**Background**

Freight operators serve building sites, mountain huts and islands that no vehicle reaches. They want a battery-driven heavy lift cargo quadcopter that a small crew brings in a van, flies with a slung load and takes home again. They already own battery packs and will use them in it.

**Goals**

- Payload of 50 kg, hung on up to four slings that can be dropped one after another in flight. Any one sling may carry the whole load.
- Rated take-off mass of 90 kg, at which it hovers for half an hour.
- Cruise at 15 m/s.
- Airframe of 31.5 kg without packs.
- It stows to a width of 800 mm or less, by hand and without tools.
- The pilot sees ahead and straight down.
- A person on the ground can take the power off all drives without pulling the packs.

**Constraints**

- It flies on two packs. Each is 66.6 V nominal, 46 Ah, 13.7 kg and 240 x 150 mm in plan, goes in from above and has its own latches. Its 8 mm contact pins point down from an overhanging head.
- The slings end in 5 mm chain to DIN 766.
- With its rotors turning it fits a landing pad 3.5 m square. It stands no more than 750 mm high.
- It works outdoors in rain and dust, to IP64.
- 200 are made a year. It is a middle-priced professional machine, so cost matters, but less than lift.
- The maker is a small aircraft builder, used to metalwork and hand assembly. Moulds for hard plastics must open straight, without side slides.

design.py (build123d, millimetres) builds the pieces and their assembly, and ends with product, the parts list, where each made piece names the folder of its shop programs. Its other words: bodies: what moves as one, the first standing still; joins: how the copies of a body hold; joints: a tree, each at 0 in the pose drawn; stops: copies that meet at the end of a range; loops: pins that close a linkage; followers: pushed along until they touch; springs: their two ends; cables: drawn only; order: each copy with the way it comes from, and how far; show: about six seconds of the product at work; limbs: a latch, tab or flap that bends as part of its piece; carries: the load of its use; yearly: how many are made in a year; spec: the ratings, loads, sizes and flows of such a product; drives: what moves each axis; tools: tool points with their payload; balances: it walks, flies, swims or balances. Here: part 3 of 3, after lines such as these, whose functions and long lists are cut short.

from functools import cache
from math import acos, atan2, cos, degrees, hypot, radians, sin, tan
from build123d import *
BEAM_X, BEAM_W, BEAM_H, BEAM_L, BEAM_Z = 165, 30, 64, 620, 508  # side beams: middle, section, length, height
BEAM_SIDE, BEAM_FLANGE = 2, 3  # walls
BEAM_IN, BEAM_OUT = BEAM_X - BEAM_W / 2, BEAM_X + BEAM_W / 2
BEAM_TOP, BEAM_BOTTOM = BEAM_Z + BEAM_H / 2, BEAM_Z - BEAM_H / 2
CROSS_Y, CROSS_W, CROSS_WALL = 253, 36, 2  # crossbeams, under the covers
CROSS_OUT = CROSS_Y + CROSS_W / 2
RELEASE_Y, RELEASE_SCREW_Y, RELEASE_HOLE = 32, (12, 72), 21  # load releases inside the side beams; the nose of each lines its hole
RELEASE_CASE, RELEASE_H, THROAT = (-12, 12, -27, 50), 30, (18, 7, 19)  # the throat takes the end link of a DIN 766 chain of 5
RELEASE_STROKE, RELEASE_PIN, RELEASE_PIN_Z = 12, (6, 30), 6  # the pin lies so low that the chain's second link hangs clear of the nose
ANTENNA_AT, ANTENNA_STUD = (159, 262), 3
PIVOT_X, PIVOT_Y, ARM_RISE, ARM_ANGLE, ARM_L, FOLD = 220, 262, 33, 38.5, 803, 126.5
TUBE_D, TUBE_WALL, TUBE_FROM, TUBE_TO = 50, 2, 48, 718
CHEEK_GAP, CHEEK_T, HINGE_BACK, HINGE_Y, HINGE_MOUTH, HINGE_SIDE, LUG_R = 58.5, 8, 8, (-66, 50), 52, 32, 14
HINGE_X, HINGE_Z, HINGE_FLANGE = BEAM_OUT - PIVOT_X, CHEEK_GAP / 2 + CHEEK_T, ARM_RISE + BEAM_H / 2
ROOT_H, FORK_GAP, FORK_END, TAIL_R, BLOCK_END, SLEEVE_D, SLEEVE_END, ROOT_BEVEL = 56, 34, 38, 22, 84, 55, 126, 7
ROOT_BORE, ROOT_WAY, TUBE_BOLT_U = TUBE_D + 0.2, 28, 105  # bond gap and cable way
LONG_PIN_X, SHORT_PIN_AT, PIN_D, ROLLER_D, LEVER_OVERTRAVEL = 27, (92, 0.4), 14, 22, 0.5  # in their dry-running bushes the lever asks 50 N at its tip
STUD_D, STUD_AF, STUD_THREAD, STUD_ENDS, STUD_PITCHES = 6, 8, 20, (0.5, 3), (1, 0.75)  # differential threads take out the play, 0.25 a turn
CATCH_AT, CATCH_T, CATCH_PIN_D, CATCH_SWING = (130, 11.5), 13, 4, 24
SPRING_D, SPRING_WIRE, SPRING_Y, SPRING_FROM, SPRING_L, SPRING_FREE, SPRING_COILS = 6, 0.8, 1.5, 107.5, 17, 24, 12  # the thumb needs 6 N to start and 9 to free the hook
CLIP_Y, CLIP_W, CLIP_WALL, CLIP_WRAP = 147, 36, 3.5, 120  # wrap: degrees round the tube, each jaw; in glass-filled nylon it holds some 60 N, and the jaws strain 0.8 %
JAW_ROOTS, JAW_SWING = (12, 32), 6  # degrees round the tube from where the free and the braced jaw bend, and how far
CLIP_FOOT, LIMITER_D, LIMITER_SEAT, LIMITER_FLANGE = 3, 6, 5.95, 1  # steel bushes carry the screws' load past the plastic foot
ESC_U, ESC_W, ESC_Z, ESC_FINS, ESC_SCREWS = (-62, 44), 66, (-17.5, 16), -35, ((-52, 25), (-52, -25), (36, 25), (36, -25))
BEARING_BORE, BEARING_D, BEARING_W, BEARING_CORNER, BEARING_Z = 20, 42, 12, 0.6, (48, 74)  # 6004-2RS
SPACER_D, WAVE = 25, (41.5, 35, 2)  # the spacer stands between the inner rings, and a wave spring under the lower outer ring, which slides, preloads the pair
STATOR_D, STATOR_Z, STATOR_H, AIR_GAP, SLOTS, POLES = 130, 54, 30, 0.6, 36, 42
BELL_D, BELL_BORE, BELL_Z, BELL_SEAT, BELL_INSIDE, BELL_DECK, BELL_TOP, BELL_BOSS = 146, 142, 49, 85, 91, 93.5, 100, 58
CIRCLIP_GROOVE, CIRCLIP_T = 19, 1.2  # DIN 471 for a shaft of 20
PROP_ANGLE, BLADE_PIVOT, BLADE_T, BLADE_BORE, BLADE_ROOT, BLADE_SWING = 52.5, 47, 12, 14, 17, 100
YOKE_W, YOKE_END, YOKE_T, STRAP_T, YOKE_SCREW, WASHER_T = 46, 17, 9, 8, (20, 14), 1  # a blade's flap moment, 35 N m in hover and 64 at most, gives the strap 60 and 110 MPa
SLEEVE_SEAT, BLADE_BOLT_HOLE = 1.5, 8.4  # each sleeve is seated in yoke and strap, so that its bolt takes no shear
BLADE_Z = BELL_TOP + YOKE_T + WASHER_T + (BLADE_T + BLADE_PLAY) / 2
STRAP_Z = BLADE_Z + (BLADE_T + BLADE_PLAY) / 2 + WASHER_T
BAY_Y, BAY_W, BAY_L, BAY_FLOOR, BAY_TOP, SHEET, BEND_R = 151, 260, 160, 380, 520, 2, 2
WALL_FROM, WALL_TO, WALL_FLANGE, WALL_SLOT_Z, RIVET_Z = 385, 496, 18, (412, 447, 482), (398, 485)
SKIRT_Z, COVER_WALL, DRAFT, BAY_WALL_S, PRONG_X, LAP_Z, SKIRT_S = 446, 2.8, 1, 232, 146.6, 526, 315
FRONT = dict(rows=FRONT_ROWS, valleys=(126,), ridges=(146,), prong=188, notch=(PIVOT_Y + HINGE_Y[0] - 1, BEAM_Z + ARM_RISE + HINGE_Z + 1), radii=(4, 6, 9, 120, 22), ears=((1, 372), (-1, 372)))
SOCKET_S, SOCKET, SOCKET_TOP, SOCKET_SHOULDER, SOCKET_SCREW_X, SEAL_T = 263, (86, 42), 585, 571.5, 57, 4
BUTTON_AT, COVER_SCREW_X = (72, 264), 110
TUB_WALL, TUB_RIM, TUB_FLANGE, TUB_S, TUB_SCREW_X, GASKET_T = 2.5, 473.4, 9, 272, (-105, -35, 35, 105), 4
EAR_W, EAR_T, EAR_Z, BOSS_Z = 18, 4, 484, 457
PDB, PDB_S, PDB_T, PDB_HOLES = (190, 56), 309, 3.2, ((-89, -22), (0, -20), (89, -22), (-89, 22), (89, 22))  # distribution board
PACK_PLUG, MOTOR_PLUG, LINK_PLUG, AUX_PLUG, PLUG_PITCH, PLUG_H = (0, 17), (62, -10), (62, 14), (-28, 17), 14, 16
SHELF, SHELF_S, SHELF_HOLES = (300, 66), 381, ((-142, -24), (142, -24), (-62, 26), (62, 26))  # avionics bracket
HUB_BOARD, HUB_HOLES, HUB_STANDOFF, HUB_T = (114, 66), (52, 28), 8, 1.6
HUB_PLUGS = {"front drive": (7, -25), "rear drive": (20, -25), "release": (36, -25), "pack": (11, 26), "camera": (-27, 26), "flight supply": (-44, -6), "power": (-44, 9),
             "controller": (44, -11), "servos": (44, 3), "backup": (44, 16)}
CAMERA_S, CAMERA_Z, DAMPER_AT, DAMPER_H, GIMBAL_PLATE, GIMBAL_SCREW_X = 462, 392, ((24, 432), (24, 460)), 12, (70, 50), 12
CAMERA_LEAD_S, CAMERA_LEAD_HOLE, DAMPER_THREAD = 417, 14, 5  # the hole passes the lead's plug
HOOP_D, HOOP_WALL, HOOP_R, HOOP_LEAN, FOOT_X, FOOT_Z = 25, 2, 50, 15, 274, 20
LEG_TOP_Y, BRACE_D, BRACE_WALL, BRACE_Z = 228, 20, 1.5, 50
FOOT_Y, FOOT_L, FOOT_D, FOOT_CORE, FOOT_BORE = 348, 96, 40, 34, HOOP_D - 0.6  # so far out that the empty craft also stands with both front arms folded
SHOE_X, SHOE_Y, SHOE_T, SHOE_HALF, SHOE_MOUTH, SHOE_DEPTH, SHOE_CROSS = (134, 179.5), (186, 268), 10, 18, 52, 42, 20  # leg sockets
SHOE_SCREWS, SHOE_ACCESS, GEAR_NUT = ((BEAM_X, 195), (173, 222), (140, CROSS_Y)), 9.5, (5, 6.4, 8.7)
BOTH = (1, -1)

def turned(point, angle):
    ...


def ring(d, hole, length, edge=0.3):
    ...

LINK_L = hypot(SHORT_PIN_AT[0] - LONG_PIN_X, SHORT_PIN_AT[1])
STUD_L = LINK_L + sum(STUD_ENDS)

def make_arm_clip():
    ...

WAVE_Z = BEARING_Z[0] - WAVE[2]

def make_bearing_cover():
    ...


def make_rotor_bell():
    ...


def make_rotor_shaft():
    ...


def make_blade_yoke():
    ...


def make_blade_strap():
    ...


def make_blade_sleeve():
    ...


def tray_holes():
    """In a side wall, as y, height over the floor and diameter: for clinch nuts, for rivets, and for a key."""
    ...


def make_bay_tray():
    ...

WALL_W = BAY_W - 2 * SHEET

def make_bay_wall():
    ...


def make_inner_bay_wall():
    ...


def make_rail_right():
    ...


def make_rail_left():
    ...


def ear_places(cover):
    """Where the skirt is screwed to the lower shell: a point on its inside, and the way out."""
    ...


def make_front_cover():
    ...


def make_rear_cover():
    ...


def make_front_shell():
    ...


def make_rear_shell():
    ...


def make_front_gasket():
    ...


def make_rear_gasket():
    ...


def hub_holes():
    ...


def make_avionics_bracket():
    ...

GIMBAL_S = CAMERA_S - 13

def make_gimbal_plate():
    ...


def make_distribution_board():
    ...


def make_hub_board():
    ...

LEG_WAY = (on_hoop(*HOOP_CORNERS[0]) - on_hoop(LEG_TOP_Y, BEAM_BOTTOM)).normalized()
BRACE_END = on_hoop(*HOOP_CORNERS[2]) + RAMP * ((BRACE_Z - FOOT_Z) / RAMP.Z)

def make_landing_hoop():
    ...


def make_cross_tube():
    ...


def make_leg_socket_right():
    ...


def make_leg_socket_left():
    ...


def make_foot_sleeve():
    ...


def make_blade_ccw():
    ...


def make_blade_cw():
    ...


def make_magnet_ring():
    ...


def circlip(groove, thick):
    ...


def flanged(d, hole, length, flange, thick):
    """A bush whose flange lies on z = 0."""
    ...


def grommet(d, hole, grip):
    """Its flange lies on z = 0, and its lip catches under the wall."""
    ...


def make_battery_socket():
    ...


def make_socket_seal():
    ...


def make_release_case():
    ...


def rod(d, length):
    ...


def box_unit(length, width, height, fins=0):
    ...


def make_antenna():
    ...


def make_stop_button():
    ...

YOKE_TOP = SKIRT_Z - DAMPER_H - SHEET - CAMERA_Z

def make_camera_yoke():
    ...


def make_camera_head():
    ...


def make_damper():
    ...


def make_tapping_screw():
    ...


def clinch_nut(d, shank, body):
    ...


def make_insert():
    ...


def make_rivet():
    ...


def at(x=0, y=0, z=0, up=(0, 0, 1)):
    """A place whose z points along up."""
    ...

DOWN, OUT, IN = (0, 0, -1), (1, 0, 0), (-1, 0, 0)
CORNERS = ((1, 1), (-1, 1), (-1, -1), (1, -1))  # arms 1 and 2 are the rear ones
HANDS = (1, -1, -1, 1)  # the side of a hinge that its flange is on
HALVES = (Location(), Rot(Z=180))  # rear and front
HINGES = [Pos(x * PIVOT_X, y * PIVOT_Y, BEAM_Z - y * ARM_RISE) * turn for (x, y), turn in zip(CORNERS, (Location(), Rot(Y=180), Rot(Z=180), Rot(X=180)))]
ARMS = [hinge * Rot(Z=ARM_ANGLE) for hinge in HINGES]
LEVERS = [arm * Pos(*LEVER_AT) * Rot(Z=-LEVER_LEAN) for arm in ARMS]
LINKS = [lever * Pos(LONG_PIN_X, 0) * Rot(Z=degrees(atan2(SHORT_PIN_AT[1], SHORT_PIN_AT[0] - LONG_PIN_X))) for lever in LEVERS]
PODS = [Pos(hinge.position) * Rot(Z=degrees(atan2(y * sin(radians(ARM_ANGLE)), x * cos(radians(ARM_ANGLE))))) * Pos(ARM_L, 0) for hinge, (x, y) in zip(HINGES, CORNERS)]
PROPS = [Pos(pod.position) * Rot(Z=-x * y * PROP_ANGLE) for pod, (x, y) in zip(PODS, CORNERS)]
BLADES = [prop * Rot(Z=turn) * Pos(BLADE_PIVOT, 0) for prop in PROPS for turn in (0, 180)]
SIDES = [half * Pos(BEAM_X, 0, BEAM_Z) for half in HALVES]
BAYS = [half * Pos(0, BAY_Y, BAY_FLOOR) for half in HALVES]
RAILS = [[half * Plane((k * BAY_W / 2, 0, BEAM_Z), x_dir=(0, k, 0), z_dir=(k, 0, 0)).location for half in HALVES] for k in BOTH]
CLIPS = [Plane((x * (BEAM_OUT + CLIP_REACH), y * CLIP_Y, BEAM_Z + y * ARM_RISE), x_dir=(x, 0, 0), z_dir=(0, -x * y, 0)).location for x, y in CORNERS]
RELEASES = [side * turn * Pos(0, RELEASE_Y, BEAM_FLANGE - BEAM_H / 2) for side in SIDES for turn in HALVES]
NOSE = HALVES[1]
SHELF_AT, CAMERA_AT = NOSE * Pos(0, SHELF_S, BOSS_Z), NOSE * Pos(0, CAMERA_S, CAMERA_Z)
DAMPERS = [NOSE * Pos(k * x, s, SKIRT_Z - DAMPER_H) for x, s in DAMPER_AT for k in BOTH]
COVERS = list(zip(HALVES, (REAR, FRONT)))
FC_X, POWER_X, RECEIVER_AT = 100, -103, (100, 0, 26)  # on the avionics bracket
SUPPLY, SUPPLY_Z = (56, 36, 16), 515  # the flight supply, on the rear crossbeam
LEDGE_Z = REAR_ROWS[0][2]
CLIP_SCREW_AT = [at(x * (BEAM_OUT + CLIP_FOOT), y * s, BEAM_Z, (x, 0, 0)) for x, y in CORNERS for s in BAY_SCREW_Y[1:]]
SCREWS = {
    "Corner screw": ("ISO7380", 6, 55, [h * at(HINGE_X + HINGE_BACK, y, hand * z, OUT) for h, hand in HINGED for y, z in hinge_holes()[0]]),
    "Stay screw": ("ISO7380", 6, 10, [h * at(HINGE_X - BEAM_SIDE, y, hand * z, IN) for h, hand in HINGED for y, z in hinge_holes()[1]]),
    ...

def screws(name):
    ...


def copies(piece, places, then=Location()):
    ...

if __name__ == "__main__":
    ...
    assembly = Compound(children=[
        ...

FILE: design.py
        *copies(ring(*WAVE, 0.1), PODS, Pos(Z=WAVE_Z)),  # Wave spring
        *copies(make_bearing_cover(), PODS),  # Bearing cover
        *screws("Motor screw"),  # Motor screw
        *copies(make_rotor_bell(), PROPS),  # Rotor bell
        *copies(make_magnet_ring(), PROPS),  # Magnet ring
        *copies(make_rotor_shaft(), PROPS),  # Rotor shaft
        *copies(circlip(CIRCLIP_GROOVE, CIRCLIP_T), PROPS, Pos(Z=BEARING_Z[0] - CIRCLIP_T)),  # Circlip
        *copies(make_blade_yoke(), PROPS, Pos(Z=BELL_TOP)),  # Blade yoke
        *screws("Yoke screw"),  # Yoke screw
        *copies(make_blade_sleeve(), BLADES, Pos(Z=BELL_TOP + YOKE_T - SLEEVE_SEAT)),  # Blade sleeve
        *copies(ring(2 * BLADE_ROOT, BLADE_BORE + 0.1, WASHER_T, 0.1), [blade * Pos(Z=z) for blade in BLADES for z in (BELL_TOP + YOKE_T, STRAP_Z - WASHER_T)]),  # Blade washer
        *copies(make_blade_ccw(), BLADES[:2] + BLADES[4:6], Pos(Z=BLADE_Z)),  # Blade CCW
        *copies(make_blade_cw(), BLADES[2:4] + BLADES[6:], Pos(Z=BLADE_Z)),  # Blade CW
        *copies(make_blade_strap(), PROPS, Pos(Z=STRAP_Z)),  # Blade strap
        *screws("Blade bolt"),  # Blade bolt
        *copies(make_bay_tray(), BAYS),  # Bay tray
        *copies(make_bay_wall(), BAYS, HALVES[1] * Pos(0, -BAY_L / 2, WALL_FROM - BAY_FLOOR)),  # Bay wall
        *copies(make_inner_bay_wall(), BAYS, Pos(0, -BAY_L / 2, WALL_FROM - BAY_FLOOR)),  # Inner bay wall
        *copies(make_rivet(), [bay * at(k * BAY_W / 2, y, z, (k, 0, 0)) for bay in BAYS for k in BOTH for y, z, _ in tray_holes()[1]]),  # Bay rivet
        *copies(clinch_nut(4, 5.4, 7.9), [bay * at(k * WALL_W / 2, y, z, (-k, 0, 0)) for bay in BAYS for k in BOTH for y, z, _ in tray_holes()[0]]),  # Clinch nut
        *copies(make_rail_right(), RAILS[0]),  # Rail right
        *copies(make_rail_left(), RAILS[1]),  # Rail left
        *copies(make_arm_clip(), CLIPS),  # Arm clip
        *copies(flanged(LIMITER_D, 4.3, CLIP_FOOT, 10, LIMITER_FLANGE), CLIP_SCREW_AT),  # Clip bush
        *screws("Bay screw"),  # Bay screw
        *screws("Clip screw"),  # Clip screw
        *copies(make_release_case(), RELEASES),  # Release case
        *copies(rod(*RELEASE_PIN), RELEASES, at(0, -8, RELEASE_PIN_Z, (0, 1, 0))),  # Release pin
        *screws("Release screw"),  # Release screw
        *copies(make_landing_hoop(), HALVES),  # Landing hoop
        *copies(make_cross_tube(), HALVES, Pos(0, BRACE_END.Y, BRACE_Z)),  # Cross tube
        *copies(make_foot_sleeve(), [at(x * FOOT_X, y * FOOT_Y, FOOT_Z, (0, 1, 0)) for x, y in CORNERS]),  # Foot sleeve
        *copies(make_leg_socket_right(), HALVES),  # Leg socket right
        *copies(make_leg_socket_left(), HALVES),  # Leg socket left
        *screws("Leg screw"),  # Leg screw
        *copies(clinch_nut(*GEAR_NUT), [at(a * x, b * y, BEAM_BOTTOM + (BEAM_FLANGE if x > BEAM_IN else CROSS_WALL)) for a, b in CORNERS for x, y in SHOE_SCREWS]),  # Gear nut
        *screws("Gear screw"),  # Gear screw
        HALVES[0] * make_rear_cover(),  # Rear cover-1
        NOSE * make_front_cover(),  # Front cover-1
        HALVES[0] * make_rear_shell(),  # Rear shell-1
        NOSE * make_front_shell(),  # Front shell-1
        Pos(Z=TUB_RIM) * make_rear_gasket(),  # Rear gasket-1
        NOSE * Pos(Z=TUB_RIM) * make_front_gasket(),  # Front gasket-1
        *screws("Shell screw"),  # Shell screw
        *copies(make_insert(), [half * at(*(Vector(p) - Vector(out) * 0.2), out) for half, cover in COVERS for p, out in ear_places(cover)]),  # Cover insert
        *screws("Cover screw"),  # Cover screw
        *screws("Skirt screw"),  # Skirt screw
        *copies(make_battery_socket(), HALVES, Pos(0, SOCKET_S, BEAM_TOP)),  # Battery socket
        *copies(make_socket_seal(), HALVES, Pos(0, SOCKET_S, SOCKET_SHOULDER)),  # Socket seal
        *screws("Socket screw"),  # Socket screw
        *copies(make_distribution_board(), HALVES, Pos(0, PDB_S, BOSS_Z)),  # Distribution board
        *copies(make_tapping_screw(), [half * Pos(x, PDB_S + y, BOSS_Z + PDB_T) for half in HALVES for x, y in PDB_HOLES] + [SHELF_AT * Pos(*p, SHEET) for p in SHELF_HOLES]),  # Board screw
        SHELF_AT * make_avionics_bracket(),  # Avionics bracket-1
        *copies(ring(4.2, 3, HUB_STANDOFF, 0.05), [SHELF_AT * Pos(*p) for p in hub_holes()]),  # Standoff
        SHELF_AT * Pos(Z=HUB_STANDOFF) * make_hub_board(),  # Hub board-1
        *screws("Hub screw"),  # Hub screw
        SHELF_AT * Pos(FC_X, 0, SHEET) * box_unit(64, 52, 24),  # Flight controller-1
        SHELF_AT * Pos(*RECEIVER_AT) * box_unit(46, 32, 12),  # Receiver-1
        SHELF_AT * Pos(POWER_X, 0, SHEET) * box_unit(64, 48, 24, 10),  # Power module-1
        Plane((0, CROSS_OUT, SUPPLY_Z), x_dir=OUT, z_dir=(0, 1, 0)).location * box_unit(*SUPPLY, 8),  # Flight supply-1
        *copies(make_antenna(), [Pos(k * ANTENNA_AT[0], ANTENNA_AT[1], BEAM_TOP) for k in BOTH]),  # Antenna
        Pos(*BUTTON_AT, LEDGE_Z) * make_stop_button(),  # Stop button-1
        Pos(*BUTTON_AT, LEDGE_Z - COVER_WALL - 2.5) * ring(16, 12, 2.5),  # Button nut-1
        NOSE * at(0, CAMERA_LEAD_S, SKIRT_Z, DOWN) * grommet(CAMERA_LEAD_HOLE, 3, TUB_WALL),  # Camera grommet-1
        *copies(make_damper(), DAMPERS),  # Damper
        *screws("Damper screw"),  # Damper screw
        NOSE * Pos(0, GIMBAL_S, CAMERA_Z + YOKE_TOP) * make_gimbal_plate(),  # Gimbal plate-1
        CAMERA_AT * make_camera_yoke(),  # Camera yoke-1
        CAMERA_AT * make_camera_head(),  # Camera head-1
        *screws("Camera screw"),  # Camera screw
    ])


# ======== product
def made(name, material, finish):
    return {name: {"folder": name.lower().replace(" ", "_"), "material": material, "finish": finish}}


def bought(name, what, finish, **more):
    return {name: {"bought": what, "finish": finish, **more}}


def tapped(d, pitch, *spans, male=False):
    return [{"male": male, "d": d, "pitch": pitch, "from": list(a), "to": list(b)} for a, b in spans]


BLACK, COATED, OLIVE, NYLON, STEEL, RUBBER = "#232426 anodised", "#232426 paint", "#7d7f52 plastic", "#202123 plastic", "stainless steel", "black rubber"
AL, HARD_AL, SHEET_AL, INOX = "aluminium 6061-T6", "aluminium 7075-T6", "aluminium 5052-H32", "stainless steel 303"
TOUGH = "alloy steel 42CrMo4"  # tempered to 30 HRC as sold, and nickel plated
MOTOR, CAMERA = "frameless outrunner motor 130 x 30, 36N42P, 45 rpm/V, 10 kW peak", "gimbal motor 12 V with its camera, 4 W, IP65"
RELEASE = "servo pin load release 12 V 12 W, working load 120 kg, draws its pin under 50 kg, with an open switch, IP65"  # any one bears the whole payload at 2.3 g
PIECES = {
    **{k: v for name in ("Side beam", "Crossbeam", "Lock lever", "Tube clamp", "Motor plate", "Stator hub", "Rotor bell", "Bearing spacer", "Bearing cover",
                         "Leg socket right", "Leg socket left") for k, v in made(name, AL, BLACK).items()},
    **{k: v for name in ("Hinge right", "Hinge left", "Arm root", "Stop roller", "Blade yoke", "Blade strap") for k, v in made(name, HARD_AL, BLACK).items()},
    **{k: v for name in ("Bay tray", "Bay wall", "Inner bay wall", "Avionics bracket", "Gimbal plate") for k, v in made(name, SHEET_AL, BLACK).items()},
    **{k: v for name in ("Pivot sleeve", "Long pin", "Short pin", "Lock stud") for k, v in made(name, TOUGH, "nickel").items()},
    **{k: v for name in ("Keeper", "Blade sleeve") for k, v in made(name, INOX, STEEL).items()}, **made("Rotor shaft", "stainless steel 420", STEEL),
    **{k: v for name in ("Pod cowl", "Pod pan", "Rail right", "Rail left", "Arm clip") for k, v in made(name, "PA6-GF30", NYLON).items()},
    **{k: v for name in ("Front gasket", "Rear gasket", "Socket seal") for k, v in made(name, "foam", RUBBER).items()},
    **made("Landing hoop", AL, COATED), **made("Cross tube", AL, COATED), **made("Keeper post", "stainless steel 304", STEEL), **made("Lead drum", "HDPE", NYLON),
    **made("Safety catch", AL, "#8e9094 anodised"), **made("Catch spring", "stainless steel 304", STEEL), **made("Foot sleeve", "rubber EPDM", RUBBER),
    **made("Front cover", "ASA", OLIVE), **made("Rear cover", "ASA", OLIVE), **made("Front shell", "PC-ABS V0", NYLON), **made("Rear shell", "PC-ABS V0", NYLON),
    **made("Distribution board", "FR4", "green plastic"), **made("Hub board", "FR4", "green plastic"),
    **{name: {"bought": f"{standard} M{d}x{length}", "finish": STEEL} for name, (standard, d, length, _) in SCREWS.items()},
    **bought("Pivot nut", "ISO7040 M8", STEEL), **bought("Lever nut", "ISO7040 M8", STEEL), **bought("Tube nut", "ISO7040 M5", STEEL),
    **bought("Set screw", "ISO4026 M5x10", STEEL), **bought("Stator dowel", "ISO2338 4x12", STEEL), **bought("Stop pin", "ISO2338 3x30", STEEL), **bought("Gear nut", "CLINCH M5", STEEL),
    **bought("Catch pin", "ISO2338 4x30", STEEL), **bought("Bay rivet", "RIVET 4x4", "aluminium"), **bought("Clinch nut", "CLINCH M4", STEEL),
    **bought("Cover insert", "INSERT M4x4", "brass"), **bought("Standoff", "STANDOFF M3x8", STEEL), **bought("Board screw", "TAPPING 2.9x9.5", STEEL),
    **bought("Bearing outer ring", "BEARING 6004", STEEL), **bought("Bearing inner ring", "BEARING 6004", STEEL),
    **bought("Circlip", "circlip DIN 471 20x1.2", STEEL, material="stainless spring steel 301", grams=1.3),
    **bought("Pin circlip", "circlip DIN 471 14x1", STEEL, material="stainless spring steel 301", grams=0.6),

    **bought("Wave spring", "bearing preload wave spring for a bore of 42, free height 3, 150 N at 2", STEEL, material="stainless spring steel 301", grams=1.5),
    **bought("Pivot washer", "large washer ISO 7093 M8, 8.4 x 24 x 2", STEEL, material="stainless steel 304", grams=6),
    **bought("Corner dowel", "hollow dowel 8 x 6.2 x 38", STEEL, material="stainless steel 304", grams=6),
    **bought("Grommet", "slit snap bush 20 x 17 with rounded mouths", NYLON, material="TPU", grams=1.5),
    **bought("Root grommet", "slit cable grommet 28 x 18", RUBBER, material="rubber EPDM", grams=5),
    **bought("Camera grommet", "slit cable grommet 14 x 3", RUBBER, material="rubber EPDM", grams=1),
    **bought("Clip bush", "flanged compression limiter 4.3 x 6 x 3", STEEL, material="stainless steel 304", grams=1),
    **bought("Pivot bush", "flanged plain bearing ISO 3547 14 x 16 x 12, bronze lined with PTFE", "bronze", material="phosphor bronze", grams=6),
    **bought("Lock bush", "plain bearing ISO 3547 14 x 16 x 10, bronze lined with PTFE", "bronze", material="phosphor bronze", grams=3.7),
    **bought("Blade washer", "acetal thrust washer 14 x 34 x 1", "dark grey plastic", material="acetal (POM)", grams=1),
    **bought("Arm tube", "carbon fibre tube 50 x 46 with a glass outer ply, cut, drilled and edge-sealed", "#2b2c2e plastic", material="carbon fibre", grams=315),  # no carbon touches aluminium
    **bought("Blade CCW", "carbon fibre folding propeller blade 54 x 20 in with a bushed root, anticlockwise", "#303134 plastic", material="carbon fibre", grams=215),
    **bought("Blade CW", "carbon fibre folding propeller blade 54 x 20 in with a bushed root, clockwise", "#303134 plastic", material="carbon fibre", grams=215),
    **bought("Stator", MOTOR, "copper", grams=1230), **bought("Magnet ring", MOTOR, "blackened steel", grams=475),
    **bought("Motor controller", "potted field-oriented motor controller for 18S, 100 V, 150 V surge, 200 A peak, CAN, IP67", "dark grey paint", material=AL, grams=340),
    **bought("Battery socket", "potted touch-safe battery socket 150 V 300 A with data pins, precharge and a two-way solid-state switch", "#4a4a50 plastic", grams=220),
    **bought("Release case", RELEASE, "dark grey paint", grams=115, threads=tapped(4, 0.7, *(((0, y - RELEASE_Y, 0), (0, y - RELEASE_Y, 6)) for y in RELEASE_SCREW_Y))),
    **bought("Release pin", RELEASE, STEEL, grams=7),
    **bought("Flight controller", "flight controller with inertial sensors, barometer, compass and two-antenna RTK receiver, two 5 V inputs, 5 W, IP67", "aluminium", grams=110),
    **bought("Receiver", "radio and video link receiver 12 V 3 W, IP67", NYLON, grams=30),
    **bought("Power module", "potted DC converter 36-160 V to 12 V 10 A, IP67", "dark grey paint", grams=120),
    **bought("Flight supply", "potted DC converter 36-160 V to 12 V 3 A, IP67", "dark grey paint", grams=50),
    **bought("Antenna", "combined GNSS and 2.4 GHz link antenna on a mast, two leads", NYLON, grams=34, threads=tapped(ANTENNA_STUD, 0.5, ((0, 0, 0), (0, 0, -BEAM_FLANGE)), male=True)),
    **bought("Stop button", "latching two-pole stop button 12 mm IP67, 24 V 2 A", "#55573a plastic", grams=8, threads=tapped(12, 0.75, ((0, 0, 0), (0, 0, -12)), male=True)),
    **bought("Button nut", "panel nut M12 x 0.75", STEEL, grams=2, threads=tapped(12, 0.75, ((0, 0, 0), (0, 0, 2.5)))),
    **bought("Damper", "rubber vibration mount 10 x 12, M3 both ends", RUBBER, material="rubber NR", grams=3,
             threads=tapped(3, 0.5, ((0, 0, 0), (0, 0, DAMPER_THREAD)), ((0, 0, DAMPER_H), (0, 0, DAMPER_H - DAMPER_THREAD)))),
    **bought("Camera yoke", CAMERA, NYLON, grams=70, threads=tapped(3, 0.5, *(((k * GIMBAL_SCREW_X, 0, YOKE_TOP), (k * GIMBAL_SCREW_X, 0, YOKE_TOP - 5)) for k in BOTH))),
    **bought("Camera head", CAMERA, NYLON, grams=90),
}
for name, pitch in zip(("Long pin", "Short pin"), STUD_PITCHES):
    PIECES[name]["threads"] = tapped(STUD_D, pitch, ((-PIN_D / 2, 0, 0), (PIN_D / 2, 0, 0)))
PIECES["Lock stud"]["threads"] = [*tapped(STUD_D, STUD_PITCHES[0], ((0, 0, 0), (0, 0, STUD_THREAD)), male=True), *tapped(STUD_D, STUD_PITCHES[1], ((0, 0, STUD_L), (0, 0, STUD_L - STUD_THREAD)), male=True)]
EACH = range(4)


def some(name, *numbers):
    return [f"{name}-{n}" for n in numbers]


def every(name, count=None):
    return some(name, *range(1, (count or len(SCREWS[name][3])) + 1))


def share(name, k, count=1):
    """The copies of a piece that belong to arm, bay or half k."""
    return some(name, *range(k * count + 1, (k + 1) * count + 1))


def shares(k, *names, **counts):
    return [c for name in names for c in share(name, k)] + [c for name, n in counts.items() for c in share(name.replace("_", " "), k, n)]


def one(name, k):
    return f"{name}-{k + 1}"


def point(place, x=0, y=0, z=0):
    return [round(c, 3) for c in (place * Pos(x, y, z)).position]


def way(place, x=0, y=0, z=0):
    return [round(c, 5) for c in (place * Pos(x, y, z)).position - place.position]


HINGE_NAMES = ("Hinge right-1", "Hinge left-1", "Hinge left-2", "Hinge right-2")
BLADE_NAMES = [c for k in EACH for c in share("Blade CW" if k % 2 else "Blade CCW", k // 2, 2)]
UP = (0, 0, 1)

BODIES, JOINTS, LOOPS, STOPS, SPRINGS, DRIVES, JOINS, LIMBS, FOLLOWERS = {"frame": []}, [], [], [], [], [], [], [], []
STOWED = {f"blade {n + 1}": 88 * (-1) ** n for n in range(8)}  # along their arms: the front blades inward, the rear ones outward, out of the front pods' way
for k, (x, y) in enumerate(CORNERS):
    n, axis, bushes = k + 1, way(ARMS[k], z=1), share("Lock bush", k, 6)
    BODIES[f"arm {n}"] = shares(k, "Arm root", "Arm tube", "Tube bolt", "Tube nut", "Keeper", "Keeper post", "Keeper screw", "Tube clamp", "Lock screw", "Motor plate", "Pod cowl", "Pod pan", "Motor controller",
                                "Stator hub", "Stator dowel", "Stator", "Wave spring", "Bearing cover", "Root grommet", Pivot_bush=2, Pinch_screw=2, Plate_screw=4, Cowl_screw=2, Pan_screw=4, Controller_screw=4, Bearing_outer_ring=2,
                                Motor_screw=6) + bushes[:2]
    BODIES[f"lever {n}"] = shares(k, "Lock lever", "Catch pin", "Stop pin", "Catch spring") + bushes[2:]
    BODIES[f"link {n}"] = shares(k, "Long pin", "Short pin", "Pin circlip", "Lock stud", "Set screw")
    BODIES[f"catch {n}"] = shares(k, "Safety catch")
    BODIES[f"rotor {n}"] = shares(k, "Rotor bell", "Magnet ring", "Rotor shaft", "Bearing spacer", "Circlip", "Blade yoke", "Blade strap", Bearing_inner_ring=2, Yoke_screw=4, Blade_sleeve=2, Blade_washer=4, Blade_bolt=2)
    BODIES[f"release {n}"] = shares(k, "Release pin")
    first = {f"catch {n}": -CATCH_SWING}
    if y > 0:  # a rear arm folds under the front one of its side
        first |= {f"catch {4 - k}": -CATCH_SWING, f"fold {4 - k}": -FOLD}
    JOINTS += [
        {"name": f"fold {n}", "type": "hinge", "on": "frame", "moves": f"arm {n}", "at": point(ARMS[k]), "axis": axis, "range": [-FOLD, 0], "after": first,
         "holds_by": shares(k, "Safety catch", "Keeper")},
        {"name": f"lever {n}", "type": "hinge", "on": "frame", "moves": f"lever {n}", "at": point(LEVERS[k]), "axis": axis},
        {"name": f"link {n}", "type": "hinge", "on": f"lever {n}", "moves": f"link {n}", "at": point(LINKS[k], LINK_L), "axis": axis},
        {"name": f"catch {n}", "type": "hinge", "on": f"lever {n}", "moves": f"catch {n}", "at": point(LEVERS[k], *CATCH_AT), "axis": axis, "range": [-CATCH_SWING, 0]},
        {"name": f"rotor {n}", "type": "hinge", "on": f"arm {n}", "moves": f"rotor {n}", "at": point(PODS[k], z=STATOR_Z), "axis": UP},
        {"name": f"release {n}", "type": "slide", "on": "frame", "moves": f"release {n}", "at": point(RELEASES[k], z=RELEASE_PIN_Z), "axis": way(RELEASES[k], y=1), "range": [0, RELEASE_STROKE]}]
    for b in (2 * k, 2 * k + 1):
        BODIES[f"blade {b + 1}"] = [BLADE_NAMES[b]]
        JOINTS.append({"name": f"blade {b + 1}", "type": "hinge", "on": f"rotor {n}", "moves": f"blade {b + 1}", "at": point(BLADES[b], z=BLADE_Z), "axis": UP, "range": [-BLADE_SWING, BLADE_SWING],
                       "holds_by": "load"})  # it swings freely, and spin pulls it straight
    LOOPS.append({"between": [f"link {n}", f"arm {n}"], "at": point(LINKS[k]), "axis": axis})
    STOPS += [{"joint": f"fold {n}", "at": 0, "between": [one("Arm root", k), one("Stop roller", 2 * k)]},
              {"joint": f"fold {n}", "at": -FOLD, "between": [one("Arm tube", k), one("Arm clip", 3 - k)]},
              *({"joint": f"catch {n}", "at": end, "between": shares(k, "Safety catch", "Stop pin")} for end in (0, -CATCH_SWING))]
    for side, name, angle in zip(BOTH, ("free", "braced"), JAW_ROOTS):  # the clip's jaws spring open for the tube
        root, jaw = turned((-TUBE_D / 2 - CLIP_WALL / 2, 0), -side * angle), f"{name} jaw {n}"
        low, high = sorted((root[1], side * TUBE_D))
        LIMBS.append({"name": jaw, "of": one("Arm clip", k), "box": [[-TUBE_D / 2 - CLIP_WALL - 1, low, -CLIP_W], [TUBE_D, high, CLIP_W]], "at": point(CLIPS[k], *root), "axis": way(CLIPS[k], z=side), "range": [0, JAW_SWING]})
        FOLLOWERS.append({"joint": jaw, "between": [jaw, one("Arm tube", 3 - k)], "toward": -1})
    SPRINGS.append({"copy": one("Catch spring", k), "from": [f"lever {n}", point(LEVERS[k], SPRING_FROM, SPRING_Y)], "to": [f"catch {n}", point(LEVERS[k], SPRING_FROM + SPRING_L, SPRING_Y)]})
    # 0.21 N m/A: 96 A rated, 180 A peak. The propeller asks 14.5 N m at 1620 rpm to hover 90 kg, 18.2 at 1820 rpm for 113 kg, and 33 at 2450 rpm for its full thrust
    # A release pin under the whole 490 N draws with 220 N
    DRIVES += [{"joint": f"rotor {n}", "by": shares(k, "Stator", "Magnet ring"), "rated": 20, "peak": 38, "speed": 15000},
               {"joint": f"release {n}", "by": shares(k, "Release case", "Release pin"), "rated": 300, "peak": 500, "speed": 15}]
    JOINS += [[*shares(k, "Arm tube", "Arm root"), "glue"], [*shares(k, "Arm tube", "Tube clamp"), "clamp"], [*shares(k, "Catch pin", "Lock lever"), "press"],
              [*shares(k, "Stop pin", "Lock lever"), "press"], [*shares(k, "Root grommet", "Arm root"), "snap"],
              *([bush, one("Arm root" if place < 2 else "Lock lever", k), "press"] for place, bush in enumerate(bushes)),
              *([nut, one("Side beam", int(x < 0)) if place < 2 else one("Crossbeam", int(y < 0)), "press"] for place, nut in enumerate(share("Gear nut", k, 3))),
              [*shares(k, "Stator dowel", "Stator hub"), "press"], *([bush, one("Arm clip", k), "press"] for bush in share("Clip bush", k, 2)),
              [*shares(k, "Stator", "Stator hub"), "press"], [*shares(k, "Rotor shaft", "Rotor bell"), "press"], [*shares(k, "Magnet ring", "Rotor bell"), "glue"],
              *([bush, one("Arm root", k), "press"] for bush in share("Pivot bush", k, 2)), *([inner, one("Rotor shaft", k), "press"] for inner in share("Bearing inner ring", k, 2)),
              [one("Grommet", k), one("Side beam", int(x < 0)), "snap"], [one("Foot sleeve", k), one("Landing hoop", int(x < 0)), "press"],
              [one("Bearing outer ring", 2 * k + 1), one("Stator hub", k), "glue"],  # retaining compound
              [one("Standoff", k), "Avionics bracket-1", "press"],
              [one("Cover insert", k), "Front shell-1" if k > 1 else "Rear shell-1", "press"],  # melted in
              [one("Cross tube", k // 2), one("Landing hoop", k % 2), "weld"]]  # TIG
JOINS += [[nut, one("Bay tray", k), "press"] for k in (0, 1) for nut in share("Clinch nut", k, 6)]
JOINS += [[rivet, one("Inner bay wall" if n % 4 > 1 else "Bay wall", k), "stake"] for k in (0, 1) for n, rivet in enumerate(share("Bay rivet", k, 8))]
JOINS += [[dowel, one("Side beam", k), "press"] for k in (0, 1) for dowel in share("Corner dowel", k, 4)]
JOINS += [["Flight supply-1", "Crossbeam-1", "glue"], ["Flight controller-1", "Avionics bracket-1", "glue"], ["Power module-1", "Avionics bracket-1", "glue"], ["Receiver-1", "Flight controller-1", "glue"]]  # foam tape
JOINS += [[f"{end} gasket-1", f"{end} shell-1", "glue"] for end in ("Front", "Rear")]  # self-adhesive
JOINS += [["Camera grommet-1", "Front shell-1", "snap"]]
BODIES["camera"] = ["Camera head-1"]
JOINTS.append({"name": "camera", "type": "hinge", "on": "frame", "moves": "camera", "at": point(CAMERA_AT), "axis": OUT, "range": [-15, 90]})
DRIVES.append({"joint": "camera", "by": ["Camera yoke-1", "Camera head-1"], "rated": 0.1, "peak": 0.2, "speed": 90})


# ======== order of assembly
def put(names, direction=None, travel=40, **more):
    return {"put": [names] if isinstance(names, str) else list(names), **({"from": list(direction), "travel": travel} if direction else {}), **more}


def group(name, steps, direction=None, travel=40, **more):
    return [{"group": name, "steps": steps}, put("@" + name, direction, travel, **more)]


def driven(name, numbers=None, beyond=2):
    """Screws, each along its own axis; those that lie alike share a step."""
    *_, length, places = SCREWS[name]
    lots = {}
    for n in range(len(places)) if numbers is None else numbers:
        lots.setdefault(tuple(round(c, 4) + 0 for c in way(places[n], z=1)), []).append(one(name, n))
    return [put(names, direction, length + beyond) for direction, names in lots.items()]


def driven_on(name, k, parts=4):
    count = len(SCREWS[name][3]) // parts
    return driven(name, range(k * count, (k + 1) * count))


def gear_nuts(corners, places):
    return put([one("Gear nut", 3 * corner + place) for corner in corners for place in places], UP, BEAM_H)


def beam_steps(k):
    steps = [put(one("Side beam", k))]
    steps += [put(shares(n, "Release case", "Release pin"), path=[[0, 0, BEAM_FLANGE + 1], way(RELEASES[n], y=BEAM_L / 2)]) for n in (2 * k, 2 * k + 1)]
    return steps + [*driven_on("Release screw", k, 2), gear_nuts((k, 3 - k), (0, 1)), put(share("Corner dowel", k, 4), way(SIDES[k], 1))]


def bay_steps(k):
    steps = [put(one("Bay tray", k)), put(shares(k, "Bay wall", "Inner bay wall"), UP, 140)]
    for side, sign in enumerate(BOTH):
        steps += [put(share("Clinch nut", 2 * k + side, 3), way(BAYS[k], -sign), 5), put(share("Bay rivet", 2 * k + side, 4), way(BAYS[k], sign), 10)]
    return steps


def gear_steps():
    steps = [put("Landing hoop-1"), put(every("Cross tube", 2), IN), put("Landing hoop-2", IN)]
    steps += [put(one("Foot sleeve", k), along=one("Landing hoop", int(x < 0))) for k, (x, _) in enumerate(CORNERS)]
    steps += [put(one(name, k), way(HALVES[k], -sign * LEG_WAY.X, -LEG_WAY.Y, -LEG_WAY.Z), 55) for name, sign in (("Leg socket right", 1), ("Leg socket left", -1)) for k in (0, 1)]
    return steps + driven("Leg screw")


def shell_steps(k, name):
    half, cover = COVERS[k]
    steps = [put(f"{name} shell-1"), *(put(one("Cover insert", 2 * k + n), way(half, *out), 8) for n, (_, out) in enumerate(ear_places(cover)))]
    steps += [put(one("Distribution board", k), UP), put(share("Board screw", k, 5), UP, 12)]
    if cover is FRONT:
        steps += [put("Camera grommet-1", DOWN, 10)]
        steps += group("camera", [put("Gimbal plate-1"), put(every("Damper", 4), UP), *driven("Damper screw", range(4, 8)), put(["Camera yoke-1", "Camera head-1"], DOWN), *driven("Camera screw")], DOWN)
        steps += driven("Damper screw", range(4))
        steps += group("avionics", [put("Avionics bracket-1"), put(every("Standoff", 4), DOWN, 10), put(["Hub board-1", "Flight controller-1", "Power module-1"], UP), put("Receiver-1", UP), *driven("Hub screw")], UP, 60)
        steps += [put(some("Board screw", 11, 12, 13, 14), UP, 12)]
    return steps + [put(f"{name} gasket-1", UP, 70)]


def arm_steps(k):
    arm, lever, over = ARMS[k], LEVERS[k], way(ARMS[k], z=HANDS[k])
    under = [-c for c in over]
    bushes = [put(bush, way(arm, z=side), 15) for bush, side in zip(share("Lock bush", k, 6), BOTH * 3)]
    lock = group(f"lever {k + 1}", [  # the stud is run deep into the short pin, then backed out into the long one
        put(one("Lock lever", k)), *bushes[2:], put(one("Short pin", k), way(arm, z=-1)), put(one("Pin circlip", k), in_place="opened"), put(one("Lock stud", k), way(LINKS[k], -1), 110),
        put(one("Catch spring", k), way(lever, 1), 34), put(one("Safety catch", k), way(lever, 1), 25), put(shares(k, "Catch pin", "Stop pin"), UP, 32)],
        path=[way(LINKS[k], PIN_D / 2 + STUD_ENDS[0] + 0.2), way(lever, y=50)])
    steps = group(f"arm {k + 1}", [
        put(one("Arm root", k)), *(put(bush, way(arm, z=side), 15) for bush, side in zip(share("Pivot bush", k, 2), BOTH)), *bushes[:2], put(one("Root grommet", k), way(arm, -1), 75),
        put(one("Long pin", k), UP, 60), put(one("Arm tube", k), way(arm, 1), 85), *driven_on("Tube bolt", k), put(one("Tube nut", k), under, 15), *lock,
        put(one("Keeper", k), way(arm, 1)), put(one("Keeper post", k), way(arm, y=-1), 50), *driven_on("Keeper screw", k)], way(arm, 1), 90)
    steps += [put(one("Lead drum", k), way(arm, y=-1), 60), put(share("Stop roller", k, 2), way(lever, y=1)), put(share("Pivot sleeve", k, 2), over, 2 * HINGE_Z + 2),  # their tapered ends find the bores
              *driven_on("Pivot bolt", k), *driven_on("Lever bolt", k), put(share("Pivot washer", k, 2), under, 20), put(shares(k, "Pivot nut", "Lever nut"), under, 20), put(one("Set screw", k), way(arm, z=1), 16)]
    # the lower inner ring is backed up while the shaft is pressed in, and the spacer backs the upper one
    rotor = group(f"bell {k + 1}", [put(one("Rotor bell", k)), put(one("Magnet ring", k), DOWN), put(one("Rotor shaft", k), UP, 60)], UP, 50)
    lower, upper = (shares(b, "Bearing outer ring", "Bearing inner ring") for b in (2 * k, 2 * k + 1))
    motor = group(f"motor {k + 1}", [put(one("Stator hub", k)), put(one("Stator dowel", k), UP), put(one("Stator", k), UP), put(upper, DOWN, 45), put(one("Bearing spacer", k), DOWN), put(lower, DOWN), *rotor, put(one("Circlip", k), in_place="opened")], UP)  # the circlip is sprung open with pliers
    steps += group(f"pod {k + 1}", [
        put(one("Motor plate", k)), put(one("Tube clamp", k), DOWN), *driven_on("Plate screw", k), put(one("Pod cowl", k), UP, 60), *driven_on("Cowl screw", k), *motor,
        put(one("Wave spring", k), DOWN, 55), put(one("Bearing cover", k), DOWN, 50), *driven_on("Motor screw", k), put(one("Motor controller", k), DOWN), *driven_on("Controller screw", k)], way(arm, 1), 60)
    return steps


ORDER = [*beam_steps(0), put(every("Crossbeam", 2), IN), gear_nuts(EACH, (2,)), *group("left beam", beam_steps(1), IN)]
for k, (x, _) in enumerate(CORNERS):
    ORDER += [put(HINGE_NAMES[k], (x, 0, 0)), put(one("Grommet", k), (x, 0, 0), 100)]
ORDER += [*driven("Corner screw"), *driven("Stay screw", beyond=BEAM_W), put(["Rail right-1", "Rail left-2"], IN, BEAM_W), put(["Rail right-2", "Rail left-1"], OUT, BEAM_W)]
ORDER += [*group("rear bay", bay_steps(0), DOWN, 50), *group("front bay", bay_steps(1), DOWN, 50)]
for k, (x, y) in enumerate(CORNERS):
    ORDER += [put(one("Arm clip", k), (x, 0, 0)), put(share("Clip bush", k, 2), path=[[6 * x, 0, 0], [0, 0, -20 * y]])]
ORDER += [*driven("Bay screw"), *driven("Clip screw")]
ORDER += [*group("rear shell", shell_steps(0, "Rear"), DOWN, 60), *group("front shell", shell_steps(1, "Front"), DOWN, 60), *driven("Shell screw")]
ORDER += [*group("landing gear", gear_steps(), DOWN, 110), *driven("Gear screw", beyond=SHOE_MOUTH - SHOE_T), put("Flight supply-1", (0, 1, 0), 20)]
ORDER += [put(every("Battery socket", 2) + every("Antenna", 2), UP), *driven("Socket screw"), put(every("Socket seal", 2), UP)]
ORDER += [step for k in EACH for step in arm_steps(k)]
ORDER += [*driven("Pinch screw"), *driven("Lock screw"), put(every("Pod pan", 4), DOWN, 75), *driven("Pan screw")]
ORDER += [*group("rear cover", [put("Rear cover-1"), put("Stop button-1", UP), put("Button nut-1", DOWN)], UP, 190), put("Front cover-1", UP, 150), *driven("Cover screw"), *driven("Skirt screw")]
ORDER += [put(every("Blade yoke", 4), UP), *driven("Yoke screw"), put(every("Blade sleeve", 8), UP), put(every("Blade washer", 16)[::2], UP), put(BLADE_NAMES, UP),
          put(every("Blade washer", 16)[1::2], UP), put(every("Blade strap", 4), UP), *driven("Blade bolt")]


# ======== cables
def lead(d, colour, *corners):
    """A cable through corners (body, point), each bent at a radius of 3.3 diameters."""
    points, through = [Vector(*p) for _, p in corners], []
    ways = [(b - a).normalized() for a, b in zip(points, points[1:])]
    for k, ((body, _), p) in enumerate(zip(corners, points)):
        before, after = ways[max(k - 1, 0)], ways[min(k, len(ways) - 1)]
        reach = max(3.3 * d * tan(acos(min(before.dot(after), 1)) / 2), 1.5 * d)
        spots = [(p - before * reach, before), (p + after * reach, after)] if 0 < k < len(points) - 1 else [(p, after)]
        through += [[body, [round(c, 2) for c in spot], [round(c, 4) for c in heading]] for spot, heading in spots]
    return {"d": d, "finish": f"{colour} rubber", "through": through}


def on(body, place, *points):
    return [(body, point(place, *p)) for p in points]


def to_hub(plug, side, high):
    """The last stretch of a lead, down into its plug on the hub board."""
    x, y = HUB_PLUGS[plug]
    return on("frame", NOSE, (side * x, SHELF_S + y, high), (side * x, SHELF_S + y, BOSS_Z + HUB_STANDOFF + HUB_T + 10))


def from_hub(plug, side, high):
    return to_hub(plug, side, high)[::-1]


def in_lane(place, side, lane, *stations):
    return on("frame", place, *((side * lane[0], s, lane[1]) for s in stations))


def hinge_level(k, rise):
    """The height at which a lead of arm k's bundle passes the hinge's bush."""
    return BEAM_Z + CORNERS[k][1] * (BUNDLE_RISE[0] + rise - ARM_RISE)


def through_arm(k, aside, rise):
    """From the hinge's bush round the drum, through the root's grommet and along the tube's wall, past its bolt and post, to the motor controller."""
    (bush, drum, wall), lifted = BUNDLE_RISE, lambda *points: [(a, b, HANDS[k] * (z + rise)) for a, b, z in points]
    inside = lifted((HINGE_X + HINGE_BACK + 4, BUNDLE_R + aside, bush), (-3, BUNDLE_R + aside, drum))
    along = [(TUBE_FROM + 12, 0, drum - 1), (TUBE_BOLT_U - 13, BUNDLE_V, wall), (TUBE_TO - 90, BUNDLE_V, wall), (TUBE_TO - 30, 0, 0), (ARM_L + ESC_U[0], 0, 0)]
    return on("frame", HINGES[k], *inside) + on(f"arm {k + 1}", ARMS[k], *lifted((FORK_END - 6 + 0.4 * aside, aside, drum - 1), *((u, v + aside, z) for u, v, z in along)))


# An arm's three leads run in one braided sleeve, tied at the root's grommet and in the tube. Folding winds 45 to 55 of them on the drum, which their arches and loops under the covers give
BUNDLE_R, BUNDLE_V, BUNDLE_RISE, BUNDLE_HALF, SIGNAL_ASIDE, ARCH_Z = 20, 8.5, (13.8, 3.5, 11.8), 3.3, 4.6, 550
# Lanes in a side beam, as x and z; all but the releases' lie over the rails' posts, and under the corner screws and a front arm's leads
LINK_LANES, COAX_LANES, DRIVE_LANE, LOW_LANE, STOP_LANE, RELEASE_LANE = ((162, 516.5), (155.4, 516.5)), ((166.5, 519.2), (169.2, 519.2)), (167.7, 515.4), (171.7, 514.6), (172.2, 518.2), (160, 496)
PLUG_Z, AUX_Z, AUX_AT, SOCKET_BACK, CABLES = BOSS_Z + PDB_T + PLUG_H, BOSS_Z + PDB_T + 10, (AUX_PLUG[0], PDB_S + AUX_PLUG[1]), SOCKET_S + SOCKET[1] / 2 + 5, []
for k, (x, y) in enumerate(CORNERS):
    half, side, s = HALVES[y < 0], x * y, PIVOT_Y + BUNDLE_R
    for pole, colour in zip(BOTH, ("red", "black")):  # the red lead arches over the black one
        plug, more, rise = (side * (MOTOR_PLUG[0] - pole * PLUG_PITCH / 2), PDB_S + MOTOR_PLUG[1]), 3.5 * (1 + pole), pole * y * BUNDLE_HALF
        inside = on("frame", half, (*plug, PLUG_Z), (*plug, ARCH_Z + more), (side * (112 + more), s, ARCH_Z + more), (side * (128 + more), s, hinge_level(k, rise)))
        CABLES.append(lead(6.5, colour, *inside, *through_arm(k, 0, rise)))
    if y < 0:
        inside = from_hub("front drive", side, ARCH_Z) + on("frame", half, (side * 116, s + 14, ARCH_Z), (side * 134, s + SIGNAL_ASIDE + 1, hinge_level(k, 0)))
    else:
        inside = from_hub("rear drive", -side, DRIVE_LANE[1]) + in_lane(half, side, DRIVE_LANE, -SHELF_S - HUB_PLUGS["rear drive"][1], 335)
        inside += on("frame", half, (side * 92, 335, 498), (side * 92, s + 10, hinge_level(k, 0)), (side * 150, s + SIGNAL_ASIDE, hinge_level(k, 0)))
    CABLES.append(lead(4.5, "grey", *inside, *through_arm(k, SIGNAL_ASIDE, 0)))
    CABLES += [lead(6.5, "black", *on(f"arm {k + 1}", PODS[k], (u, 48.5, STATOR_Z - 5), (u, 48.5, 22), (u, ESC_W / 2, 6.5))) for u in (-7, 0, 7)]
for side in BOTH:
    for pole, colour, (x, z) in zip(BOTH, ("red", "black"), LINK_LANES):
        plug, s = side * (LINK_PLUG[0] - pole * PLUG_PITCH / 2), PDB_S + LINK_PLUG[1]
        end = [(plug, s, PLUG_Z), (plug, s, z + 5 * (1 + pole)), (side * x, s + pole * 4, z)]
        CABLES.append(lead(6.5, colour, *on("frame", HALVES[0], *end, *((a, -b, c) for a, b, c in reversed(end)))))
        pack = (pole * PLUG_PITCH / 2, PDB_S + PACK_PLUG[1])
        CABLES.append(lead(10, colour, *on("frame", HALVES[side < 0], (pack[0], SOCKET_BACK, 552), (*pack, 552), (*pack, PLUG_Z))))
    CABLES += [lead(3, "black", *in_lane(NOSE, side, RELEASE_LANE, *(k * (RELEASE_Y + RELEASE_CASE[2]) for k in BOTH))),
               lead(3, "black", *in_lane(NOSE, side, RELEASE_LANE, RELEASE_Y + RELEASE_CASE[3], SHELF_S + HUB_PLUGS["release"][1]), *to_hub("release", side, RELEASE_LANE[1]))]
    # each antenna has a lead to the flight controller's satellite receiver, and one to the radio
    for lane, mast, s, (face, z) in zip(COAX_LANES, (-1.5, 1.5), (337, 341), ((SHELF_S - 26, 475), (SHELF_S - 16, 489))):
        CABLES.append(lead(2.5, "black", *on("frame", HALVES[0], (side * (ANTENNA_AT[0] + mast), ANTENNA_AT[1] + 5, 552), (side * lane[0], 329, 552)), *in_lane(HALVES[0], side, lane, 329, -s),
                           *on("frame", NOSE, *((FC_X - side * 10, *p) for p in ((s, lane[1]), (s, z), (face, z))))))
STOP_Z, STOP_S = BEAM_TOP + 7, CROSS_OUT + 4
CABLES += [
    lead(3, "black", *on("frame", HALVES[0], *((BUTTON_AT[0] - 3, BUTTON_AT[1], z) for z in (LEDGE_Z - 20, STOP_Z)), (SOCKET[0] / 2 + 5, STOP_S + 3, STOP_Z))),
    lead(3, "black", *on("frame", HALVES[0], *((BUTTON_AT[0] + 3, BUTTON_AT[1], z) for z in (LEDGE_Z - 20, STOP_Z)), (STOP_LANE[0], STOP_S, STOP_Z), (STOP_LANE[0], 324, STOP_Z)),
         *in_lane(HALVES[0], 1, STOP_LANE, 324, -324), *on("frame", NOSE, (-STOP_LANE[0], 324, STOP_Z), (-STOP_LANE[0], STOP_S, STOP_Z), (-SOCKET[0] / 2 - 5, STOP_S, STOP_Z))),
    lead(3, "grey", *on("frame", HALVES[0], (-25, SOCKET_BACK, 556), (-25, 341, 556)), *in_lane(HALVES[0], -1, LOW_LANE, 341, -388), *to_hub("pack", 1, LOW_LANE[1])),
    lead(3, "grey", *on("frame", NOSE, (-25, SOCKET_BACK, 556), (-25, 370, 556)), *to_hub("pack", -1, LOW_LANE[1])),
    lead(3, "red", *on("frame", HALVES[0], (*AUX_AT, AUX_Z), (*AUX_AT, SUPPLY_Z), *((-SUPPLY[0] / 2 - out, STOP_S + 2, SUPPLY_Z) for out in (16, 0)))),
    lead(3, "red", *on("frame", HALVES[0], *((SUPPLY[0] / 2 + out, STOP_S + 2, SUPPLY_Z) for out in (0, 12)), (SUPPLY[0] / 2 + 12, 341, SUPPLY_Z)),
         *in_lane(HALVES[0], 1, LOW_LANE, 341, -SHELF_S - HUB_PLUGS["flight supply"][1]), *to_hub("flight supply", 1, LOW_LANE[1])),
    lead(3, "black", *on("frame", NOSE, (0, CAMERA_S - 9, 429), (0, CAMERA_LEAD_S, 429), (0, CAMERA_LEAD_S, 495)), *to_hub("camera", 1, 505)),
    lead(4, "red", *on("frame", NOSE, (*AUX_AT, AUX_Z), (*AUX_AT, 498), (POWER_X, 343, 498), (POWER_X, 343, 470), (POWER_X, SHELF_S - 24, 470))),
    lead(4, "red", *on("frame", NOSE, *((POWER_X + 29, SHELF_S + HUB_PLUGS["power"][1], z) for z in (BOSS_Z + 26, 502))), *to_hub("power", 1, 502)),
    *(lead(4, "grey", *on("frame", NOSE, *((FC_X - 28, SHELF_S + HUB_PLUGS[plug][1], z) for z in (BOSS_Z + 26, 502))), *to_hub(plug, 1, 502)) for plug in ("controller", "servos", "backup")),
    lead(2.5, "grey", *on("frame", NOSE, (FC_X, SHELF_S + 16, BOSS_Z + 33), (FC_X, SHELF_S + 38, BOSS_Z + 33), (FC_X, SHELF_S + 38, BOSS_Z + 14), (FC_X, SHELF_S + 26, BOSS_Z + 14)))]

TURNS = lambda turns: {f"rotor {k + 1}": x * y * turns * 360 for k, (x, y) in enumerate(CORNERS)}
ALL = lambda name, value, numbers=(1, 2, 3, 4): {f"{name} {n}": value for n in numbers}

product = {
    "name": "Heavy lift cargo quadcopter",
    "yearly": 200,
    "pieces": PIECES,
    "bodies": BODIES,
    "joins": JOINS,
    "joints": JOINTS,
    "loops": LOOPS,
    "stops": STOPS,
    "springs": SPRINGS,
    "limbs": LIMBS,
    "followers": FOLLOWERS,
    "drives": DRIVES,
    "tools": [{"on": "Side beam-1", "at": [0, 0, BEAM_BOTTOM], "payload_kg": 50}],  # the load hangs from the four release pins; this is their middle
    "balances": True,
    # Pack rail: two 18S packs of 46 Ah, 66.6 V (75.6 full); 165 A in hover at 90 kg, 230 A at 113 kg, 580 A peak. Each has its own fuse, management board and thermistors, and reports by CAN to the hub board.
    # A socket's switch blocks both ways until its pack's data pins are mated, so an empty socket is dead. It precharges the bus, and takes no current into a pack that lies 2 V under the other.
    # Each socket feeds its distribution board by 2 AWG leads; two 8 AWG pairs in the side beams join the boards. Their clamps hold surges to 126 V, and all that hangs on the rail bears 150.
    # Each motor: its own 200 A controller in the pod, three 8 AWG phase leads; an 8 AWG pair from the nearer board, 57 A in hover at 113 kg, 145 A peak; a four-core CAN and PWM lead from the hub board.
    # No brakes or encoders: the controllers find the rotor's angle from the phase currents.
    # Flight rail, 12 V 3 A: the flight supply, from the fused outlet of the rear board. It feeds only the first 5 V regulator and the receiver.
    # Payload rail, 12 V 10 A: the power module, from the fused outlet of the front board. It feeds the second 5 V regulator and backs up the receiver;
    # through resettable fuses it feeds the releases (one six-core lead a side, chained, with their commands and open switches) and the camera.
    # Two 5 V rails, 1.5 A each, reach the flight controller's two inputs by separate plugs; it flies on either. It takes its heading from the two antennas, the compass only as a check.
    # Each pole of the stop button holds one socket's switch by a lead of its own: the button takes the power off all drives, and one open contact drops only one pack.
    # With the rotors turning, the transmitter's cut opens both switches by CAN. After either stop the flight controller starts disarmed.
    "cables": CABLES,
    "order": ORDER,
    "show": [{"move": {**TURNS(2), "camera": 70}, "seconds": 1.2, "steady": True},
             *({"move": {**TURNS(2 + n), f"release {n}": RELEASE_STROKE}, "seconds": 0.5, "steady": True} for n in (1, 2, 3, 4)),
             {"move": {**STOWED, **ALL("catch", -CATCH_SWING), **ALL("release", 0), "camera": 0}, "seconds": 0.8},
             # one side after the other, the front arm first, so that the empty craft stands firmest; with both front arms folded first, 66 N down on a rear motor tips it backward
             *({"move": {f"fold {n}": -FOLD}, "seconds": 0.6} for n in (3, 2, 4, 1))],
    "carries": [{"on": every("Release pin", 4), "newtons": 490}, {"on": ["Release pin-4"], "newtons": 490}],  # shared, or all on the last pin to open
    # The half hour is at the rated take-off mass of 90 kg, which leaves 27 kg of load with both packs of 13.7 kg. With the full 50 kg it weighs 113 kg and hovers 21 minutes
    "spec": {"grams": 31500, "volts": 66.6, "ip": 64, "run_hours": 0.5,
             "loads": [{"on": "Blade yoke-1", "newtons": 505, "way": UP, "at": point(PROPS[0], z=BELL_TOP + YOKE_T)}]},  # full thrust of one rotor; four lift 2.3 times 90 kg, and 1.8 times 113
}
